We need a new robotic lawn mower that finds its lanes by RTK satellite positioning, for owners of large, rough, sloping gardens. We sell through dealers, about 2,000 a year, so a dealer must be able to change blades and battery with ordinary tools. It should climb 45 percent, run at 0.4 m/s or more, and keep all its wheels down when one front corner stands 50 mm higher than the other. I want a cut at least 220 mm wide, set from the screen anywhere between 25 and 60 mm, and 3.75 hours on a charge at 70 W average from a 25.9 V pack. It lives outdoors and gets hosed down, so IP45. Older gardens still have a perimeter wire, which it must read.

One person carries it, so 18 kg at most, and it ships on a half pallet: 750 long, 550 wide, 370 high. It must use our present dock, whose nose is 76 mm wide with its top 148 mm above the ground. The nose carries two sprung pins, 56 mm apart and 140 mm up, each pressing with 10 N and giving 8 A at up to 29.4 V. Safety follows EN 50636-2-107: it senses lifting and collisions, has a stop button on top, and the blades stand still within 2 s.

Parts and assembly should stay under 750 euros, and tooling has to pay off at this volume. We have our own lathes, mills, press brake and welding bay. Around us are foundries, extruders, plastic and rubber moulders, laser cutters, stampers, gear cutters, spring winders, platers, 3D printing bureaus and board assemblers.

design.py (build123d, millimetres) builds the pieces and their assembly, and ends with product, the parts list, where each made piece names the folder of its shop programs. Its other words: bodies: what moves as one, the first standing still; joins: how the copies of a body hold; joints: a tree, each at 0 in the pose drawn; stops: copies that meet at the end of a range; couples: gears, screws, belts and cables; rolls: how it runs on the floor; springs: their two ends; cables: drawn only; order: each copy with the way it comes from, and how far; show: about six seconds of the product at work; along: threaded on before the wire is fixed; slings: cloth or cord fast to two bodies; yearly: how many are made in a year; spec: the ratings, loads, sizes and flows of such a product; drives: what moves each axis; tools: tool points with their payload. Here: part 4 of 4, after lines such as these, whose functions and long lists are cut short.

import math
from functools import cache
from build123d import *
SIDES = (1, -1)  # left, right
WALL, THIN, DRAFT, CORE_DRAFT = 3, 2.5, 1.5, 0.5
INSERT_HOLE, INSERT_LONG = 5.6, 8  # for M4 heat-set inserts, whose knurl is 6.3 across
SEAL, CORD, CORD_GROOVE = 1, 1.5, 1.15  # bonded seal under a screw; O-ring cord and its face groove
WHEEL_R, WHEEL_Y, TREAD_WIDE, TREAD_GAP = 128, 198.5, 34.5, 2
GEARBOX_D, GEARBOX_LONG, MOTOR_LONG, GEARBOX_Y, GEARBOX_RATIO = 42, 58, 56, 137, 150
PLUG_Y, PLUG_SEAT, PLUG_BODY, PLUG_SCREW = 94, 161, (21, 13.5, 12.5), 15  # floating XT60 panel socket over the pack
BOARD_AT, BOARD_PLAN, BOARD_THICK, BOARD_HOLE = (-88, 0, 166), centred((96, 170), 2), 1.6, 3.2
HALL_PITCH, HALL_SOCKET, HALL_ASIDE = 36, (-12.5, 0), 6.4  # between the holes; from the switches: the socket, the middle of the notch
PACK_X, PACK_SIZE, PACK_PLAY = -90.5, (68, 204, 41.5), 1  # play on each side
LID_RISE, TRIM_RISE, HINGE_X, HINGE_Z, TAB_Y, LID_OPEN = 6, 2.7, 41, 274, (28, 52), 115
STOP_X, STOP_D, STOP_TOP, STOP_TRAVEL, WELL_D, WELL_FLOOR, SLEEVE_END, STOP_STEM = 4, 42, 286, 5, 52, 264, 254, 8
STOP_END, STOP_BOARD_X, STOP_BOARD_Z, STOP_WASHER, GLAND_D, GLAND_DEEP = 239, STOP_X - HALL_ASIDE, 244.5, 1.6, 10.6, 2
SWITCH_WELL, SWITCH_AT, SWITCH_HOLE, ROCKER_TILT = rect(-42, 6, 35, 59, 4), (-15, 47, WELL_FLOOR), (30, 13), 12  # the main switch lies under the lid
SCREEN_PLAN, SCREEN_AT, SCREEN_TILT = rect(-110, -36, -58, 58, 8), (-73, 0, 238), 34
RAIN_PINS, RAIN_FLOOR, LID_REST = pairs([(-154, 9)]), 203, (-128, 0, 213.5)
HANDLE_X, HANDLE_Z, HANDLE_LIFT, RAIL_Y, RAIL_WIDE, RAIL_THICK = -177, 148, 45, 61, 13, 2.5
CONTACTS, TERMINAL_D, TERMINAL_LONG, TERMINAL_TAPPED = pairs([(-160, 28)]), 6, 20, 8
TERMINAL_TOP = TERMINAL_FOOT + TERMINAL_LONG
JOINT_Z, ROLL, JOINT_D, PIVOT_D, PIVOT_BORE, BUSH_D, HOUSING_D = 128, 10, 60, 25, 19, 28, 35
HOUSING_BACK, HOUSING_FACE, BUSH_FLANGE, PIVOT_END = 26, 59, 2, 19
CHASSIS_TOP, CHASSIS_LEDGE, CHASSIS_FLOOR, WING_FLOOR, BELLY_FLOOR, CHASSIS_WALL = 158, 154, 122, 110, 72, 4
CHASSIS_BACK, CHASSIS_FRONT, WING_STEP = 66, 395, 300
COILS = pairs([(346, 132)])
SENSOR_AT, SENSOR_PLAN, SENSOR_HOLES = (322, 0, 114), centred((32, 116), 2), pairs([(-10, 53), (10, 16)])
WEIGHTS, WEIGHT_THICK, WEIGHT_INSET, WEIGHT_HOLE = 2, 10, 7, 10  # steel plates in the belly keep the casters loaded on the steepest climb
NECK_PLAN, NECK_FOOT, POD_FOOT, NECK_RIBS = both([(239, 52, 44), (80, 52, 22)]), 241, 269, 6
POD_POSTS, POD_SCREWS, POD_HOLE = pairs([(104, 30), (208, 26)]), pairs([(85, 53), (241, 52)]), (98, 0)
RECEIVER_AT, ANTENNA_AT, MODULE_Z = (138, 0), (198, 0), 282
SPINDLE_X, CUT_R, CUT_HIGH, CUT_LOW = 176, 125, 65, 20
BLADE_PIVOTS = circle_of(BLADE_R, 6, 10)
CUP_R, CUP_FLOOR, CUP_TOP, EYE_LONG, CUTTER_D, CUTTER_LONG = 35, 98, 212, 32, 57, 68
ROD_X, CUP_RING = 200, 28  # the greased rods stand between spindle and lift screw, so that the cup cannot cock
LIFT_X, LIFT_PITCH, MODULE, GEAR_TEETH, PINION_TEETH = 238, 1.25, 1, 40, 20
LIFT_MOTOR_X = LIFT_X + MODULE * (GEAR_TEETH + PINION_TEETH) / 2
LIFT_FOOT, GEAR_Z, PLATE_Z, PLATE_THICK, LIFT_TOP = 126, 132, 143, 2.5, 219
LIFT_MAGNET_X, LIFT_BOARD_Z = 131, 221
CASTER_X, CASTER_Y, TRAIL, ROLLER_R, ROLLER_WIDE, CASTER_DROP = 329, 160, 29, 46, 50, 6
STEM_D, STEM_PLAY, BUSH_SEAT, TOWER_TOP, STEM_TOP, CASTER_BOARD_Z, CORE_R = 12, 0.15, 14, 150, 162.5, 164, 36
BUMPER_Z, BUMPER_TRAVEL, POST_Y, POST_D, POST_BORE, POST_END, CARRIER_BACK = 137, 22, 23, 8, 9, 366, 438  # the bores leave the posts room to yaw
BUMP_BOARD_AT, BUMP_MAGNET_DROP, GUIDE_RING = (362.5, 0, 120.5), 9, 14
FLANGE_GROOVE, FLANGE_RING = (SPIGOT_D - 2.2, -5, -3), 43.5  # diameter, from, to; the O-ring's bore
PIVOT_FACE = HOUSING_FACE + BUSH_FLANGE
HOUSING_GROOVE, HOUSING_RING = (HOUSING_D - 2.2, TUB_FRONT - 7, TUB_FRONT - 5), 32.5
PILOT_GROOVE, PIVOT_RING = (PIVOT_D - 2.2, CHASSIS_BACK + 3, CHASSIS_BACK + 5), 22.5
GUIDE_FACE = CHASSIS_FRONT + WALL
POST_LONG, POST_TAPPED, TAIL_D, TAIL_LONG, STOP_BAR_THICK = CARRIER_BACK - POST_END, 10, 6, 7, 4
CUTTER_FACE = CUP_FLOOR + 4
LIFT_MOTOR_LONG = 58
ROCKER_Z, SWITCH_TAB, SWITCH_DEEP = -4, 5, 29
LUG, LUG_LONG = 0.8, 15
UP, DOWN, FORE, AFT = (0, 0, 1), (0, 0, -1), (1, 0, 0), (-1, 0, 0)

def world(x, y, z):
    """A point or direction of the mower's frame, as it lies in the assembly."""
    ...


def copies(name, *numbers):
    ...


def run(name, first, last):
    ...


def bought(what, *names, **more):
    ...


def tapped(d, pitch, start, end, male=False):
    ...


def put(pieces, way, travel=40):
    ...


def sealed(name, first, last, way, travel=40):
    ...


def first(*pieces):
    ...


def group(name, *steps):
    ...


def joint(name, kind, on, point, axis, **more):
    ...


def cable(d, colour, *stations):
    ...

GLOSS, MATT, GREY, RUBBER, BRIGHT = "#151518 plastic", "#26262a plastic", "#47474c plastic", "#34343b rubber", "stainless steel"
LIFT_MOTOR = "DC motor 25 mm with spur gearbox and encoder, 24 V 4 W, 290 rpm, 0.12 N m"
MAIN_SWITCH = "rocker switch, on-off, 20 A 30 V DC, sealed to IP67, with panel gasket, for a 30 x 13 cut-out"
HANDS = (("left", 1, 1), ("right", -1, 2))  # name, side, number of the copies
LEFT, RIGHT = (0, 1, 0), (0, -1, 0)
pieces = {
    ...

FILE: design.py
    **bought(LIFT_MOTOR, "Lift motor", finish="steel", material="steel", grams=95, threads=[tapped(3, 0.5, (0, side * 8.5, 0), (0, side * 8.5, 6)) for side in SIDES]),
    **bought(LIFT_MOTOR, "Lift shaft", finish="steel", material="steel", grams=5),
    **bought("lithium-ion battery pack 7S3P, 25.9 V 10.35 Ah, with protection board, fuse, thermistor, XT60 plug and pull strap", "Battery", finish="#2a4f9a plastic", material="PVC", grams=1300),
    **bought("self-adhesive foam pad 30 x 100 x 5", "Battery pad", finish="black foam", material="foam", grams=2),
    **bought(MAIN_SWITCH, "Main switch", finish="black plastic", material="PA6", grams=11), **bought(MAIN_SWITCH, "Rocker", finish="red plastic", material="PA6", grams=2),
    **bought("touchscreen module 4.3 inch, 5 V 1 W, sealed, with adhesive gasket", "Touchscreen", finish="#101820 plastic", material="glass", grams=90),
    **bought("RTK GNSS receiver module with LTE modem and Bluetooth, 5 V 2 W", "RTK receiver", finish="green plastic", material="FR4", grams=45),
    **bought("dual-band GNSS patch antenna, active, 3.3 V", "RTK antenna", finish="#c9b79a plastic", material="ceramic", grams=110),
    **bought("pick-up coil 150 mH on a ferrite bobbin 16 x 30", "Wire coil", finish="copper", material="ferrite", grams=24),
    **bought("rubber bellows with four folds, cuffs 68.6 and 77.6, stroke 65", "Lift bellows", finish=RUBBER, material="rubber EPDM", grams=48),
    **bought("stepless ear clamp 72, band 6 x 0.6, stainless", "Cup clamp", finish=BRIGHT, material="stainless steel 304", grams=7, flexible=True),
    **bought("stepless ear clamp 81, band 6 x 0.6, stainless", "Spigot clamp", finish=BRIGHT, material="stainless steel 304", grams=8, flexible=True),
    **bought("blind-mate panel socket XT60, 30 A, its insert floating by 1.5", "Battery socket", finish="yellow plastic", material="PA6", grams=6),
    **bought("ring terminal M4 for 1.5 mm2", "Contact lug", finish="tin", material="copper", grams=1), **bought("ring terminal M3 for 0.5 mm2", "Rain lug", finish="tin", material="copper", grams=0.8),
    **bought("knurled brass spacer 6 x 20 with a blind M4 in each end", "Terminal", finish="brass", material="brass C360", grams=3.2,
             threads=[tapped(4, 0.7, (0, 0, z), (0, 0, z + way * TERMINAL_TAPPED)) for z, way in ((0, 1), (TERMINAL_LONG, -1))]),
    **bought("EPDM sponge friction washer 6 x 12 x 2", "Handle washer", finish="black foam", material="foam", grams=0.03),
    **bought("bonded seal M4, 4.5 x 7 x 1, stainless ring with NBR lip", "Shell seal", "Hatch seal", "Gearbox seal", "Cover seal", "Cutter motor seal", finish=BRIGHT, material="stainless steel 304", grams=0.15),
    **bought("bonded seal M3, 3.6 x 7.5 x 1, stainless ring with NBR lip", "Trim seal", "Rain seal", "Cap seal", finish=BRIGHT, material="stainless steel 304", grams=0.2),
    **bought("radial shaft seal 15 x 24 x 7", "Shaft seal", finish=RUBBER, material="rubber NBR", grams=4),
    **bought("flanged plain bush 25 x 28 x 14", "Joint bush", finish="#d8d2b8 plastic", material="acetal (POM)", grams=4),
    **bought("flanged plain bush 12 x 14 x 8", "Caster bush", finish="#d8d2b8 plastic", material="acetal (POM)", grams=1),
    **bought("flanged plain bush 8 x 10 x 5", "Lift bush", finish="#d8d2b8 plastic", material="acetal (POM)", grams=0.4),
    **bought("crescent retaining ring for a 25 shaft, groove 22.5 x 1.3, fitted radially, stainless", "Circlip", finish=BRIGHT, material="stainless spring steel 301", grams=2, flexible=True),
    **bought("toothed push-on fixing washer for an 8 shaft, 15 across, stainless", "Stop clip", finish=BRIGHT, material="stainless spring steel 301", grams=0.6),
    **bought("grooved pin ISO 8740 3 x 12, stainless", "Grip pin", finish=BRIGHT, material="stainless steel 303", grams=0.7),
    **bought("spacer ring 4.2 x 7 x 1.5, hardened stainless", "Blade spacer", finish=BRIGHT, material="stainless steel 420", grams=0.3),
    **bought("parallel key DIN 6885 3 x 3 x 12", "Key", finish="steel", material="steel C45", grams=0.8),
    **bought("heavy washer DIN 7349 5.3 x 15 x 2, stainless", "Spindle washer", "Weight washer", finish=BRIGHT, material="stainless steel 304", grams=2.4),
    **bought("heavy washer DIN 7349 6.4 x 17 x 3, stainless", "Wheel washer", finish=BRIGHT, material="stainless steel 304", grams=4.6),
    **bought("BEARING 6802", "Wheel bearing inner", "Wheel bearing outer"),
    **{f"{name} O-ring": {"bought": f"ORING {bore}x{CORD}"} for name, bore in (("Flange", FLANGE_RING), ("Housing", HOUSING_RING), ("Pivot", PIVOT_RING), ("Cup", CUP_RING), ("Guide", GUIDE_RING), ("Stop", STOP_STEM))},
    **{f"Lift bearing {part}": {"bought": "sealed ball bearing 626-2RS", "finish": "steel", "material": "bearing steel 100Cr6", "grams": grams} for part, grams in (("inner", 2), ("outer", 6))},
    **{f"Roller bearing {part}": {"bought": "sealed ball bearing 608-2RS, stainless", "finish": BRIGHT, "material": "stainless steel 420", "grams": grams} for part, grams in (("inner", 3), ("outer", 9))},
    # Each magnet is glued in so that, while all is well, its field leaves the parts' side of its Hall board and holds both switches on:
    # the stop magnet with its south pole down (the switches lie beside it, in its return field), the stems' with the north pole up,
    # the lift's with the south pole up and the bumper's with the south pole to the rear.
    **bought("MAGNET 5x5", "Stop magnet"), **bought("MAGNET 5x2", "Stem magnet"), **bought("MAGNET 6x3", "Bumper magnet"), **bought("MAGNET 6x5", "Lift magnet"),
    **bought("heat-set brass insert M4 x 8, knurl 6.3, for a 5.6 hole", "Floor insert", "Rim insert", "Side insert", "Housing insert", "Pivot insert", finish="brass", material="brass C360", grams=1,
             threads=[tapped(4, 0.7, (0, 0, 0), (0, 0, -INSERT_LONG))]),
}
# Machine screws without a lock nut go in with medium threadlocker.
for size, names in {
    "TAPPING 3.9x19": ["Shell screw"], "TAPPING 3.9x16": ["Ring screw", "Cover screw", "Pod screw", "Carrier screw", "Weight screw"],
    "TAPPING 3.9x13": ["Mudguard screw", "Wheel cover screw", "Guide screw", "Guard screw", "Hub screw", "Bar screw"],
    "TAPPING 2.9x13": ["Trim screw", "Cap screw", "Plate screw"], "TAPPING 2.9x9.5": ["Socket screw", "Main board screw", "Hall board screw", "Sensor board screw", "Module screw", "Nut screw"],
    "ISO7045 M3x8": ["Rain pin"], "ISO7045 M3x6": ["Lift motor screw", "Scraper screw"],
    "ISO7045 M4x6": ["Lug screw"], "ISO7045 M4x8": ["Contact screw"], "ISO7045 M4x10": ["Bracket screw"], "ISO7045 M4x12": ["Hatch screw", "Blade screw"],
    "ISO4762 M4x12": ["Flange screw", "Housing screw", "Cutter motor screw", "Post screw"], "ISO4762 M4x20": ["Gearbox screw"], "ISO4762 M6x20": ["Wheel bolt"],
    "ISO7380 M4x16": ["Handle screw"], "ISO7380 M5x12": ["Spindle screw"], "ISO10642 M4x12": ["Pivot screw"],
    "ISO4032 M3": ["Rain nut"], "ISO10511 M4": ["Handle nut", "Blade nut"], "ISO7089 M4": ["Blade washer"], "ISO7089 M8": ["Stop washer"], "DIN137 M4": ["Contact washer"],
    "DIN6799 9": ["Stem clip"], "DIN6799 5": ["Post clip"],
    "ISO2338 3x36": ["Hinge pin"], "ISO2338 6x12": ["Stop pin"], "ISO2338 8x110": ["Guide rod"],
}.items():
    pieces.update(bought(size, *names, finish=BRIGHT))

bodies = {
    "rear": [],
    "front": [*copies("Chassis"), "Front gasket-1", "Front cover-1", *run("Cover seal", 1, 8), *run("Cover screw", 1, 8), "Badge-1", "Left guard-1", "Right guard-1", *run("Guard screw", 1, 8),
              "Pivot-1", "Pivot O-ring-1", "Stop pin-1", "Circlip-1", *run("Pivot insert", 1, 4), *run("Pivot screw", 1, 4), *run("Wire coil", 1, 2), "Sensor board-1", *run("Sensor board screw", 1, 4),
              *run("Counterweight", 1, WEIGHTS), *run("Weight washer", 1, 2), *run("Weight screw", 1, 2),
              *run("Hall board", 2, 5), *run("Hall board screw", 3, 10), "Pod neck-1", "Pod base-1", "Pod gasket-1", "Pod cap-1", *run("Cap seal", 1, 4), *run("Cap screw", 1, 4), *run("Pod screw", 1, 4),
              "RTK receiver-1", "RTK antenna-1", *run("Module screw", 1, 6), *run("Guide rod", 1, 2), "Lift bearing outer-1", "Lift plate-1", *run("Plate screw", 1, 4),
              "Lift bush-1", "Lift motor-1", *run("Lift motor screw", 1, 2), "Lift bellows-1", "Spigot clamp-1", *run("Caster bush", 1, 4),
              "Bumper guide-1", *run("Guide O-ring", 1, 2), *run("Guide screw", 1, 2), "Bumper bellows-1", *run("Bumper spring", 1, 2), *run("Bumper link", 1, 2)],
    "height": ["Motor cup-1", "Lift nut-1", *run("Nut screw", 1, 2), "Lift magnet-1", "Cup clamp-1", "Cutter stator-1", "Cup O-ring-1", *run("Cutter motor seal", 1, 4), *run("Cutter motor screw", 1, 4)],
    "lift screw": ["Lift screw-1", "Lift gear-1", "Lift bearing inner-1"],
    "lift motor": ["Lift shaft-1", "Lift pinion-1"],
    "spindle": ["Cutter rotor-1", "Key-1", "Disc hub-1", "Spindle washer-1", "Spindle screw-1", "Cutter disc-1", *run("Hub screw", 1, 4), *run("Blade screw", 1, 6), *run("Blade spacer", 1, 6), *run("Blade washer", 1, 6), *run("Blade nut", 1, 6)],
    **{f"blade {k}": copies("Blade", k) for k in range(1, 7)},
    "bumper": ["Bumper carrier-1", "Bumper bar-1", *run("Carrier screw", 1, 4), *run("Bar screw", 1, 2), *run("Bumper post", 1, 2), *run("Post screw", 1, 2), *run("Post clip", 1, 2), "Stop bar-1", "Bumper magnet-1"],
    "lid": ["Lid-1"],
    "rocker": ["Rocker-1"],
    "stop button": ["Stop button-1", "Stop clip-1", "Stop magnet-1"],
    "handle": ["Handle grip-1", *run("Handle rail", 1, 2), *run("Grip pin", 1, 2)],
}
joints = [
    joint("front", "hinge", "rear", (PIVOT_FACE, 0, JOINT_Z), FORE, range=[-ROLL, ROLL], holds_by="load", lifted=True),
    joint("height", "slide", "front", (SPINDLE_X, 0, CUP_TOP), UP, range=[CUT_LOW - CUT_HIGH, 0]),
    joint("lift screw", "hinge", "front", (LIFT_X, 0, GEAR_Z), UP),
    joint("lift motor", "hinge", "front", (LIFT_MOTOR_X, 0, PLATE_Z), UP),
    joint("spindle", "hinge", "height", (SPINDLE_X, 0, CUTTER_FACE), UP),
    *[joint(f"blade {k}", "hinge", "spindle", (SPINDLE_X + x, y, CUT_HIGH), UP, slack=True) for k, (x, y) in enumerate(BLADE_PIVOTS, 1)],
    # The bumper trips after 2 mm; in the other 20 its springs (16 to 66 N) and the braked wheels stop the mower from 0.45 m/s.
    joint("bumper", "slide", "front", (GUIDE_FACE, 0, BUMPER_Z), AFT, range=[0, BUMPER_TRAVEL]),  # hit at a corner, it also yaws about the far link in its wide bores
    joint("lid", "hinge", "rear", (HINGE_X, 0, HINGE_Z), LEFT, range=[0, LID_OPEN], holds_by="hand"),
    joint("rocker", "hinge", "rear", (*SWITCH_AT[:2], SWITCH_AT[2] + ROCKER_Z), RIGHT, range=[0, 2 * ROCKER_TILT], holds_by=["Main switch-1", "Rocker-1"]),
    joint("stop button", "slide", "rear", (STOP_X, 0, WELL_FLOOR), DOWN, range=[0, STOP_TRAVEL]),
    joint("handle", "turn-slide", "rear", (HANDLE_X, 0, HANDLE_Z - HANDLE_LIFT), UP, about=world(*RIGHT), range={"slide": [0, HANDLE_LIFT], "turn": [0, 90]},
          after={"handle.slide": HANDLE_LIFT}, holds_by=["Handle washer-1", "Handle rail-1"]),
]
joins = [
    *[[pin_, "Rear shell-1", "press"] for pin_ in run("Hinge pin", 1, 2)], ["Touchscreen-1", "Rear shell-1", "glue"], ["Battery pad-1", "Battery-1", "glue"], ["Main switch-1", "Rear shell-1", "snap"],
    *[[f"{name} gasket-1", seat_, "glue"] for name, seat_ in (("Rear", "Rear tub-1"), ("Battery", "Battery cover-1"), ("Front", "Chassis-1"), ("Pod", "Pod base-1"))],
    ["Stop clip-1", "Stop button-1", "press"], ["Stop magnet-1", "Stop button-1", "glue"], ["Lift bearing outer-1", "Chassis-1", "glue"],
    *[[piece, "Rear tub-1", "press"] for piece in run("Floor insert", 1, 6) + run("Rim insert", 1, 2) + run("Terminal", 1, 2) + run("Side insert", 1, 8) + run("Housing insert", 1, 4)],  # knurled brass, set with heat
    *[[piece, "Chassis-1", "press"] for piece in run("Pivot insert", 1, 4) + run("Guide rod", 1, 2) + run("Caster bush", 1, 4)],
    *[[piece, "Chassis-1", "glue"] for piece in run("Wire coil", 1, 2)],
    *[["Lift bellows-1", neck, "press"] for neck in ("Chassis-1", "Motor cup-1")], *[[clamp, "Lift bellows-1", "clamp"] for clamp in ("Spigot clamp-1", "Cup clamp-1")],
    *[[piece, "Chassis-1", "press"] for piece in run("Bumper link", 1, 2)],  # the link is bent up and its head dropped into the T-slot
    *[[piece, "Joint housing-1", "press"] for piece in ("Joint bush-1", "Joint bush-2", "Joint boot-1")], ["Stop pin-1", "Pivot-1", "press"], ["Circlip-1", "Pivot-1", "snap"],
    ["Badge-1", "Front cover-1", "glue"], ["Lift bush-1", "Lift plate-1", "press"], ["Lift pinion-1", "Lift shaft-1", "press"], ["Lift bearing inner-1", "Lift screw-1", "press"],
    ["Lift magnet-1", "Motor cup-1", "glue"], ["Bumper magnet-1", "Stop bar-1", "glue"], ["Bumper bellows-1", "Bumper guide-1", "press"],
]
couples = [
    {"follows": "lift screw", "drive": "height", "ratio": -360 / LIFT_PITCH, "between": ["Lift screw-1", "Lift nut-1"]},  # the motor drives the screw and the screw the cup, which it holds
    {"follows": "lift motor", "drive": "lift screw", "ratio": -GEAR_TEETH / PINION_TEETH, "between": ["Lift pinion-1", "Lift gear-1"]},
]
drives = [
    {"joint": "spindle", "by": ["Cutter stator-1", "Cutter rotor-1"], "rated": 0.2, "peak": 0.33, "speed": 18000},  # 3 A and 5 A from its driver
    {"joint": "height", "by": ["Lift motor-1", "Lift shaft-1"], "rated": 200, "peak": 450, "speed": 3},  # the bridge limits the motor to 0.7 A
]
sub_assemblies = []
for hand, side, k in HANDS:
    out, inward, two = (0, side, 0), (0, -side, 0), (2 * k - 1, 2 * k)
    one = lambda *names: [f"{name}-{k}" for name in names]
    bodies[f"{hand} wheel"] = [*one("Wheel shaft", "Wheel bearing inner", "Wheel hub", "Wheel rim", "Wheel cover", "Clamp ring", "Wheel washer", "Wheel bolt", "Hub cap"), *copies("Tyre", *two),
                               *run("Ring screw", 8 * k - 7, 8 * k), *run("Wheel cover screw", 4 * k - 3, 4 * k)]
    bodies[f"{hand} rotor"] = one("Wheel rotor")
    bodies[f"{hand} caster"] = [*one("Caster fork", "Caster stem", "Stem clip", "Stem magnet"), *copies("Scraper", *two), *run("Scraper screw", 4 * k - 3, 4 * k), *copies("Roller bearing outer", *two)]
    bodies[f"{hand} roller"] = [*one("Roller tyre", "Roller axle"), *copies("Roller half", *two), *copies("Roller bearing inner", *two)]
    joints += [
        joint(f"{hand} wheel", "hinge", "rear", (0, side * WHEEL_Y, WHEEL_R), LEFT),
        joint(f"{hand} rotor", "hinge", "rear", (0, side * (GEARBOX_Y - GEARBOX_LONG), WHEEL_R), LEFT),
        joint(f"{hand} caster", "turn-slide", "front", (CASTER_X, side * CASTER_Y, WING_FLOOR), UP, range={"slide": [-CASTER_DROP, 0]}, holds_by="load", lifted=True),  # it swivels on the ground, and drops only when lifted
        joint(f"{hand} roller", "hinge", f"{hand} caster", (CASTER_X + TRAIL, side * CASTER_Y, ROLLER_R), LEFT),
    ]
    couples.append({"follows": f"{hand} rotor", "drive": f"{hand} wheel", "ratio": GEARBOX_RATIO, "between": one("Wheel rotor", "Wheel shaft"), "unit": True})
    drives.append({"joint": f"{hand} wheel", "by": one("Wheel stator", "Wheel rotor"), "rated": 8, "peak": 15, "speed": 200})
    joins += [one("Wheel bearing outer", "Motor flange") + ["press"], one("Wheel bearing inner", "Wheel shaft") + ["press"], one("Shaft seal", "Motor flange") + ["press"],
              one("Wheel rim", "Wheel hub") + ["overmould"], one("Hub cap", "Wheel rim") + ["snap"], one("Post clip", "Bumper post") + ["snap"], [f"Grip pin-{k}", "Handle grip-1", "press"],
              one("Caster stem", "Caster fork") + ["weld"], one("Stem clip", "Caster stem") + ["snap"], one("Stem magnet", "Caster stem") + ["glue"]]
    for n in two:
        joins += [[f"Tyre-{n}", f"Wheel rim-{k}", "press"], [f"Roller half-{n}", f"Roller axle-{k}", "press"], [f"Roller tyre-{k}", f"Roller half-{n}", "press"],
                  [f"Roller bearing inner-{n}", f"Roller axle-{k}", "press"], [f"Roller bearing outer-{n}", f"Caster fork-{k}", "press"]]
    sub_assemblies += [
        group(f"{hand} drive", first(*one("Wheel gearbox", "Wheel stator", "Wheel rotor", "Wheel shaft")), put(one("Motor flange"), out, 80), *sealed("Gearbox", 4 * k - 3, 4 * k, out, 70),
              put(one("Wheel bearing outer", "Wheel bearing inner"), out, 70), put(one("Shaft seal"), out, 60), put(one("Flange O-ring"), inward, 130)),
        group(f"{hand} wheel", first(*one("Wheel hub")), put(one("Wheel rim"), out, 70), put(copies("Tyre", two[0]), out, 70), put(copies("Tyre", two[1]), out), put(one("Clamp ring"), out), put(run("Ring screw", 8 * k - 7, 8 * k), out),
              put(one("Wheel cover"), inward), put(run("Wheel cover screw", 4 * k - 3, 4 * k), inward)),
        group(f"{hand} roller", first(*one("Roller tyre")), put(copies("Roller half", two[0]), LEFT), put(copies("Roller half", two[1]), RIGHT)),
        group(f"{hand} caster", first(*one("Caster fork")), put(one("Caster stem"), UP), put(f"@{hand} roller", DOWN, 80), put(one("Roller axle"), LEFT, 90),
              *[step for n, way in zip(two, (LEFT, RIGHT)) for step in (put([f"Roller bearing outer-{n}", f"Roller bearing inner-{n}"], way), put(f"Scraper-{n}", way), put(copies("Scraper screw", 2 * n - 1, 2 * n), way))],
              put(one("Stem magnet"), UP)),
    ]

order = [
    *sub_assemblies,
    group("lift drive", first("Lift plate-1"), put("Lift bush-1", DOWN), put(["Lift motor-1", "Lift shaft-1"], UP), put(run("Lift motor screw", 1, 2), DOWN), put("Lift pinion-1", DOWN)),
    group("lift spindle", first("Lift screw-1"), put("Lift gear-1", DOWN), put(["Lift bearing outer-1", "Lift bearing inner-1"], DOWN)),
    group("carriage", first("Motor cup-1"), put("Cup O-ring-1", UP, 130), put(["Cutter stator-1", "Cutter rotor-1"], UP, 150), *sealed("Cutter motor", 1, 4, DOWN),
          {"put": ["Key-1"], "path": [world(8, 0, 0), world(0, 0, -30)]}, put("Lift magnet-1", UP)),
    group("lift bellows", first("Lift bellows-1"), put("Cup clamp-1", DOWN), put("Spigot clamp-1", UP)),  # the ears are pinched once it is in place
    group("disc", first("Cutter disc-1"), put("Disc hub-1", DOWN, 50), put(run("Hub screw", 1, 4), DOWN), put(run("Blade screw", 1, 6), DOWN), put(run("Blade spacer", 1, 6), UP), put(run("Blade", 1, 6), UP),
          put(run("Blade washer", 1, 6), UP), put(run("Blade nut", 1, 6), UP)),
    group("bumper", first("Bumper carrier-1"), put(run("Bumper post", 1, 2), AFT), put(run("Post screw", 1, 2), FORE), put("Bumper link-1", LEFT), put("Bumper link-2", RIGHT),
          put("Bumper bar-1", FORE, 70), put(run("Carrier screw", 1, 4), AFT), put(run("Bar screw", 1, 2), DOWN), put(run("Bumper spring", 1, 2), AFT, 80)),
    group("bumper guide", first("Bumper guide-1"), put(run("Guide O-ring", 1, 2), AFT)),
    group("stop bar", first("Stop bar-1"), put("Bumper magnet-1", FORE)),
    group("pod", first("Pod base-1"), put(["RTK receiver-1", "RTK antenna-1"], UP), put(run("Module screw", 1, 6), UP), put("Pod gasket-1", UP), put("Pod cap-1", UP, 50), *sealed("Cap", 1, 4, DOWN)),
    group("front cover", first("Front cover-1"), put("Badge-1", UP), put("Pod neck-1", UP), put("@pod", UP), put(run("Pod screw", 1, 4), DOWN, 100),
          put("Hall board-2", DOWN, 80), put(run("Hall board screw", 3, 4), DOWN, 80)),
    group("pivot", first("Pivot-1"), put("Stop pin-1", AFT, 50), put("Pivot O-ring-1", FORE)),
    group("front unit", first("Chassis-1"), put(run("Pivot insert", 1, 4), AFT), put("@pivot", AFT), put(run("Pivot screw", 1, 4), AFT, 60),
          put(run("Guide rod", 1, 2), UP, 60), put("@lift spindle", UP, 60), put("@lift drive", UP, 100), put(run("Plate screw", 1, 4), UP, 90),
          put("@carriage", UP, 160), put("Lift nut-1", UP), put(run("Nut screw", 1, 2), UP), put("@lift bellows", DOWN, 60),
          put(["Left guard-1", "Right guard-1"], DOWN, 170), put(run("Guard screw", 1, 8), DOWN, 130),
          put(run("Caster bush", 1, 2), UP), put(run("Caster bush", 3, 4), DOWN), put(["@left caster", "@right caster"], DOWN, 120),
          *[{"put": [f"Stem clip-{k}"], "path": [world(0, -side * 20, 0), world(0, 0, 40)]} for _, side, k in HANDS],
          *[put(plate, UP, 100) for plate in run("Counterweight", 1, WEIGHTS)], put(run("Weight washer", 1, 2), UP, 80), put(run("Weight screw", 1, 2), UP, 90),
          put("Sensor board-1", UP, 90), put(run("Sensor board screw", 1, 4), UP, 90), put(run("Hall board", 3, 5), UP, 60), put(run("Hall board screw", 5, 10), UP, 60), put(run("Wire coil", 1, 2), UP, 70),
          put("@bumper guide", FORE), put(run("Guide screw", 1, 2), FORE, 50), put("Bumper bellows-1", FORE, 50), put("@bumper", FORE, 90),
          {"put": ["@stop bar"], "path": [world(-TAIL_LONG - 1, 0, 0), world(0, 0, 60)]}, put(run("Post clip", 1, 2), UP, 50),
          put("Front gasket-1", UP, 90), put("@front cover", UP, 90), *sealed("Cover", 1, 8, DOWN, 180),
          put("@disc", DOWN, 100), put("Spindle washer-1", DOWN, 80), put("Spindle screw-1", DOWN, 90)),
    group("joint housing", first("Joint housing-1"), put("Joint bush-1", FORE), put("Joint bush-2", AFT), put("Housing O-ring-1", AFT)),
    group("rear shell", first("Rear shell-1"), put(run("Rain seal", 1, 2), UP), put(run("Rain pin", 1, 2), UP), put(run("Rain lug", 1, 2), DOWN, 50), put(run("Rain nut", 1, 2), DOWN, 50), put("Touchscreen-1", UP, 70),
          put(["Main switch-1", "Rocker-1"], UP, 50),
          put("Stop O-ring-1", UP), put("Stop washer-1", UP), put("Stop spring-1", UP), put("Stop button-1", UP), put("Stop clip-1", DOWN, 100), put("Stop magnet-1", DOWN, 100),
          put("Hall board-1", DOWN, 80), put(run("Hall board screw", 1, 2), DOWN, 90),
          put("Lid-1", UP, 80), put("Hinge pin-1", LEFT, 130), put("Hinge pin-2", RIGHT, 130), put(["Left trim-1", "Right trim-1"], UP, 90), *sealed("Trim", 1, 6, DOWN, 110),
          *[step for _, side, k in HANDS for step in (put(f"Mudguard-{k}", (0, side, 0)), put(copies("Mudguard screw", 2 * k - 1, 2 * k), (0, side, 0), 100))]),
    group("handle", first("Handle grip-1"), put(run("Handle rail", 1, 2), DOWN), put("Grip pin-1", LEFT), put("Grip pin-2", RIGHT)),
    group("dock bracket", first("Dock bracket-1"), put("Handle washer-1", LEFT), put("Handle washer-2", RIGHT), put("@handle", UP, 80),
          *[step for _, side, k in HANDS for step in (put(f"Handle pin-{k}", (0, side, 0)), put(f"Handle screw-{k}", (0, side, 0)), put(f"Handle nut-{k}", (0, -side, 0), 12))]),
    group("battery", first("Battery-1"), put("Battery pad-1", UP)),
    group("battery cover", first("Battery cover-1"), put("Battery gasket-1", UP)),
    first("Rear tub-1"), put(run("Floor insert", 1, 6), DOWN), put(run("Rim insert", 1, 2), DOWN, 90), put(run("Terminal", 1, 2), DOWN, 90), put(run("Housing insert", 1, 4), FORE),
    put(run("Contact lug", 1, 2), UP), put(run("Lug screw", 1, 2), UP), put("Battery socket-1", UP), put(run("Socket screw", 1, 2), UP),
    *[step for hand, side, k in HANDS for step in (put(run("Side insert", 4 * k - 3, 4 * k), (0, side, 0)), put(f"@{hand} drive", (0, side, 0), 140), put(run("Flange screw", 4 * k - 3, 4 * k), (0, side, 0), 70))],
    put("@joint housing", FORE, 50), put(run("Housing screw", 1, 4), FORE), put("Joint boot-1", FORE), put("@front unit", FORE, 80),
    put("Circlip-1", UP, 90), put("Main board-1", UP), put(run("Main board screw", 1, 6), UP), put("Rear gasket-1", UP, 180), put("@rear shell", UP, 180), *sealed("Shell", 1, 6, DOWN, 160),
    put("@dock bracket", AFT, 60), put(run("Bracket screw", 1, 4), DOWN, 80), put(run("Charge contact", 1, 2), DOWN, 70), put(run("Contact washer", 1, 2), DOWN, 80), put(run("Contact screw", 1, 2), DOWN, 80),
    put("@battery", DOWN, 70), put("@battery cover", DOWN), *sealed("Hatch", 1, 4, DOWN),
    *[step for hand, side, k in HANDS for step in (put(f"@{hand} wheel", (0, side, 0), 90), put(f"Wheel washer-{k}", (0, side, 0)), put(f"Wheel bolt-{k}", (0, side, 0), 50), put(f"Hub cap-{k}", (0, side, 0)))],
]

# Supply rails
#   29.4 V charge, 8 A: the two contacts, through an ideal diode and the processor's charge switch on the main board, to the pack.
#   The dock itself turns that switch on until the processor runs, so a pack that has cut itself off is charged too.
#   25.9 V, 12 A peak: the pack (own protection and thermistor), through a 15 A fuse and the main switch under the lid, to the converters and the rail switch.
#   25.9 V motor rail, which the processor measures and keeps under 12 A: behind the rail switch, a transistor with a soft start, which the stop button's
#   Hall switch and the processor must both hold on. The button springs back, and the processor keeps the rail off until it is restarted.
#   12 V, 0.5 A, ahead of the rail switch: gate drivers. 5 V, 1 A: touchscreen, RTK receiver, the motors' Hall sensors and the encoder. 3.3 V, 0.3 A: processor, Hall boards and coil amplifiers.
# Loads
#   Wheel motors, 3.3 A peak each, and cutting motor, 5 A peak: a bridge of six transistors each; one 8-core lead with phases and Hall lines.
#   Braking is electrical and works with the rail off: the disc's 68 J go back to the pack in 1.3 s, and the shorted windings then hold the wheels to a creep on a slope.
#   Lift motor, 0.7 A peak, with its encoder: an H-bridge; one 6-core lead.
#   Bumper, caster and lift Hall boards and both wire coils: 4-core and 2-core leads to the sensor board, and one 12-core lead from there.
#   The casters drop when the nose is lifted; a lift by the handle shows as a quick pitch on the gyroscope with both wheel motors unloaded. Either stops the disc.
#   Pod: one 6-core lead to the receiver, and a coaxial lead on to the antenna. Stop board and touchscreen: a 4-core lead each, with a JST PH and a JST XH plug. Rain pins: a wire each. Main switch: two wires.
SOCKETS = {  # on the main board
    "battery": (-10, 74), "switch": (-7, 41), "charge": (-39, 71), "left": (41, 62), "right": (41, -43.5), "cutter": (41, 24.5), "lift": (41, -26),
    "sensors": (22, -10), "pod": (41, -9), "screen": (-22, -56), "stop": (-8, -66), "rain": (-38, -64),
}
SENSOR_SOCKETS = {"bus": (-8, 0), "bumper": (9, -30), "lift": (-8, 28), "left caster": (9, 30), "right caster": (-8, -30), "left coil": (0, 43), "right coil": (0, -43)}
PLUG_HIGH = 9


def socket(name, way=DOWN, aside=0):
    x, y = SOCKETS[name]
    return "rear", (BOARD_AT[0] + x + aside, y, BOARD_AT[2] + BOARD_THICK + PLUG_HIGH), way


def sensor_socket(name, way=DOWN):
    x, y = SENSOR_SOCKETS[name]
    return "front", (SENSOR_AT[0] + x, y, SENSOR_AT[2] + BOARD_THICK + PLUG_HIGH), way


def through_pivot(name, y, z, reach):
    """From a socket of the main board down between the wheel motors and forward through the pivot."""
    (_, (x0, y0, z0), _), x = socket(name), z - 6
    return [socket(name, UP), ("rear", ((x0 + x) / 2, (y0 + y) / 2, z0 + reach), (x - x0, y - y0, 0)), ("rear", (x, y, 165), DOWN),
            ("rear", (PIVOT_END - 3, y, JOINT_Z + z), FORE), ("front", (CHASSIS_BACK + 12, y, JOINT_Z + z), FORE)]

cables = [
    *[cable(3.2, colour, ("rear", (PACK_X + x, PLUG_Y, PLUG_SEAT + THIN), UP), ("rear", (PACK_X + x, PLUG_Y, 182), UP), ("rear", (PACK_X + x - 3.5, 84, 193), (-0.35, -1, 0)), socket("battery", aside=x)) for x, colour in ((3.6, "red"), (-3.6, "black"))],
    *[cable(3, colour, ("rear", (x + LUG_LONG, y, TERMINAL_TOP + 2), FORE), ("rear", (x + 30, (y + 66) / 2, 190), (0.3, 1, 0.1)), socket("charge", aside=y / -11)) for (x, y), colour in zip(CONTACTS, ("red", "black"))],
    # the wheel motors' leads leave their end faces, so that they pass the tub's bores
    *[cable(5, "black", ("rear", (-14, side * (GEARBOX_Y - GEARBOX_LONG - MOTOR_LONG), 119), (0, -side, 0)), ("rear", (-24, side * 6, 133), (-0.5, 0, 1)), ("rear", (-26, side * 14, 160), (0.3, side * 0.5, 1)),
            ("rear", (-16, side * 28, 183), (0, side * 0.5, 1)), ("rear", (-30, (SOCKETS[hand][1] + side * 34) / 2, 198), (-1, side * 0.5, 0)), socket(hand)) for hand, side, _ in HANDS],
    cable(6, "black", *through_pivot("cutter", 0, -5, 20), ("front", (104, 12, 150), UP), ("front", (108, 26, 196), UP), ("front", (136, 28, 226), FORE), ("height", (168, 10, 200), DOWN), ("height", (168, 8, CUTTER_FACE + CUTTER_LONG), DOWN)),
    cable(4, "grey", *through_pivot("lift", -5.5, 1, 21), ("front", (108, -40, 146), (1, -1, 0.2)), ("front", (ROD_X, -68, 154), FORE), ("front", (240, -46, 178), (1, 0.5, 0.8)), ("front", (262, -22, 218), LEFT), ("front", (LIFT_MOTOR_X, -4, PLATE_Z + PLATE_THICK + LIFT_MOTOR_LONG), DOWN)),
    cable(5, "grey", *through_pivot("sensors", 5, 1.5, 29), ("front", (110, 42, 144), (1, 1, 0.2)), ("front", (ROD_X, 68, 150), FORE), ("front", (250, 48, 156), (1, -0.3, 0)), ("front", (302, 14, 150), (1, -0.5, -0.3)), sensor_socket("bus")),
    cable(4, "blue", *through_pivot("pod", -1, 6.5, 23), ("front", (POD_HOLE[0] - 3, -2, 158), UP), ("front", (*POD_HOLE, NECK_FOOT), UP), ("front", (*POD_HOLE, POD_FOOT + 3), UP), ("front", (RECEIVER_AT[0] - 28, 0, MODULE_Z + 5), FORE)),
    cable(2, "black", ("front", (RECEIVER_AT[0] + 28, 0, MODULE_Z + 5), FORE), ("front", (ANTENNA_AT[0] - 22, 0, MODULE_Z + 5), FORE)),
    cable(4, "grey", ("front", (LIFT_MAGNET_X + HALL_SOCKET[0], 0, LIFT_BOARD_Z - PLUG_HIGH), DOWN), ("front", (116, 16, 186), (0, 1, -1)), ("front", (ROD_X - 10, 68, 166), FORE), ("front", (250, 52, 166), (1, -0.3, 0)), ("front", (306, 34, 152), (1, -0.3, -0.5)), sensor_socket("lift")),
    cable(4, "grey", ("front", (BUMP_BOARD_AT[0] - HALL_SOCKET[0], 0, BUMP_BOARD_AT[2] + PLUG_HIGH), UP), ("front", (373, 0, 148), UP), ("front", (353, -14, 166), (-1, -0.8, 0)), sensor_socket("bumper")),
    *[cable(4, "grey", ("front", (CASTER_X, side * (CASTER_Y + HALL_SOCKET[0]), CASTER_BOARD_Z + PLUG_HIGH), UP), ("front", (CASTER_X, side * 130, 188), (0, -side, 0)), ("front", (CASTER_X + 8 * side, side * 60, 164), (0, -side, -0.4)), sensor_socket(f"{hand} caster")) for hand, side, _ in HANDS],
    *[cable(2, "white", ("front", (x, y, WING_FLOOR + WALL + 30), UP), ("front", (x - 6, 0.7 * y, 154), (0, -side, 0)), sensor_socket(f"{hand} coil")) for (x, y), (hand, side, _) in zip(COILS, HANDS)],
    # the shell's leads lie in loops under its arch, so that it can be lifted by 150 with them plugged in
    cable(3, "grey", ("rear", SCREEN_AT, DOWN), ("rear", (SCREEN_AT[0] + 8, -4, 218), (1, -0.4, -0.6)), ("rear", (0, -34, 208), (1, -0.3, 0)), ("rear", (24, -62, 208), RIGHT),
          ("rear", (-10, -84, 208), AFT), ("rear", (-92, -72, 204), (-1, 0.6, -0.3)), socket("screen")),
    cable(4, "grey", ("rear", (STOP_BOARD_X + HALL_SOCKET[0], 0, STOP_BOARD_Z - PLUG_HIGH), DOWN), ("rear", (4, 14, 216), (1, 0.6, 0)), ("rear", (36, -8, 216), RIGHT), ("rear", (28, -54, 217), (-0.6, -1, 0)),
          ("rear", (-20, -72, 215), AFT), ("rear", (-78, -66, 200), (-1, 0, -0.5)), socket("stop")),
    *[cable(3, "red", ("rear", (SWITCH_AT[0] + k * SWITCH_TAB, SWITCH_AT[1], SWITCH_AT[2] - SWITCH_DEEP), DOWN), ("rear", (10, 40, 214 + 2 * k), FORE), ("rear", (32, 60, 214 + 2 * k), LEFT), ("rear", (4, 82, 214 + 2 * k), AFT),
            ("rear", (-72, 56, 210 + 2 * k), (-1, -0.6, -0.2)), socket("switch", aside=-1.6 * k)) for k in SIDES],
    *[cable(1.5, "blue", ("rear", (x + LUG_LONG, y, RAIN_FLOOR - WALL - 2), FORE), ("rear", (-100, -24, 192 + k), (1, -0.5, 0)), ("rear", (-56, -56, 188 + k), (1, -0.3, 0)), ("rear", (-4, -72, 188 + k), RIGHT),
            ("rear", (-40, -84, 188 + k), AFT), ("rear", (-112, -78, 190 + k), (-1, 0.5, 0)), socket("rain", aside=-k)) for (x, y), k in zip(RAIN_PINS, SIDES)],
]

product = {
    "name": "Articulated robotic lawn mower with RTK pod",
    "yearly": 2000,
    "pieces": pieces,
    "bodies": bodies,
    "joins": joins,
    "joints": joints,
    "couples": couples,
    "drives": drives,
    "tools": [{"on": "Cutter disc-1", "at": world(SPINDLE_X, 0, CUT_HIGH), "payload_kg": 0}],
    "stops": [
        *[{"joint": "front", "at": angle, "between": ["Stop pin-1", "Joint housing-1"]} for angle in (-ROLL, ROLL)],
        {"joint": "height", "at": 0, "between": ["Motor cup-1", "Front cover-1"]}, {"joint": "height", "at": CUT_LOW - CUT_HIGH, "between": ["Motor cup-1", "Chassis-1"]},
        {"joint": "bumper", "at": 0, "between": ["Stop bar-1", "Bumper guide-1"]}, {"joint": "bumper", "at": BUMPER_TRAVEL, "between": ["Bumper carrier-1", "Bumper guide-1"]},
        {"joint": "stop button", "at": 0, "between": ["Stop clip-1", "Rear shell-1"]}, {"joint": "stop button", "at": STOP_TRAVEL, "between": ["Stop button-1", "Rear shell-1"]},
        *[{"joint": "lid", "at": angle, "between": ["Lid-1", "Rear shell-1"]} for angle in (0, LID_OPEN)],
    ],
    "springs": [
        {"copy": "Stop spring-1", "from": ["rear", world(STOP_X, 0, WELL_FLOOR + STOP_WASHER)], "to": ["stop button", world(STOP_X, 0, STOP_TOP - THIN)]},
        *[{"copy": f"Bumper spring-{k}", "from": ["front", world(GUIDE_FACE, side * POST_Y, BUMPER_Z)], "to": ["bumper", world(CARRIER_BACK, side * POST_Y, BUMPER_Z)]} for _, side, k in HANDS],
    ],
    "slings": [["Lift bellows-1", "front", "height"], ["Bumper bellows-1", "front", "bumper"], ["Bumper link-1", "front", "bumper"], ["Bumper link-2", "front", "bumper"]],
    "rolls": {"along": world(*FORE), "wheels": [["left wheel", "Tyre-2"], ["right wheel", "Tyre-4"], ["left roller", "Roller tyre-1"], ["right roller", "Roller tyre-2"]]},
    "cables": cables,
    "order": order,
    "show": [
        {"move": {"height": -35}, "seconds": 1.5},
        {"move": {"roll": 450, "spindle": -2160}, "seconds": 2, "steady": True},
        {"move": {"front": 7, "bumper": BUMPER_TRAVEL}, "seconds": 0.6},
        {"move": {"front": 0, "bumper": 0, "roll": 150, "spindle": -3600}, "seconds": 1.2},
        {"move": {"lid": 80, "height": 0}, "seconds": 1},
    ],
    "spec": {"size": [474, 663, 330], "grams": 15800, "volts": 25.9, "watts": 70, "ip": 45, "run_hours": 3.75},
}
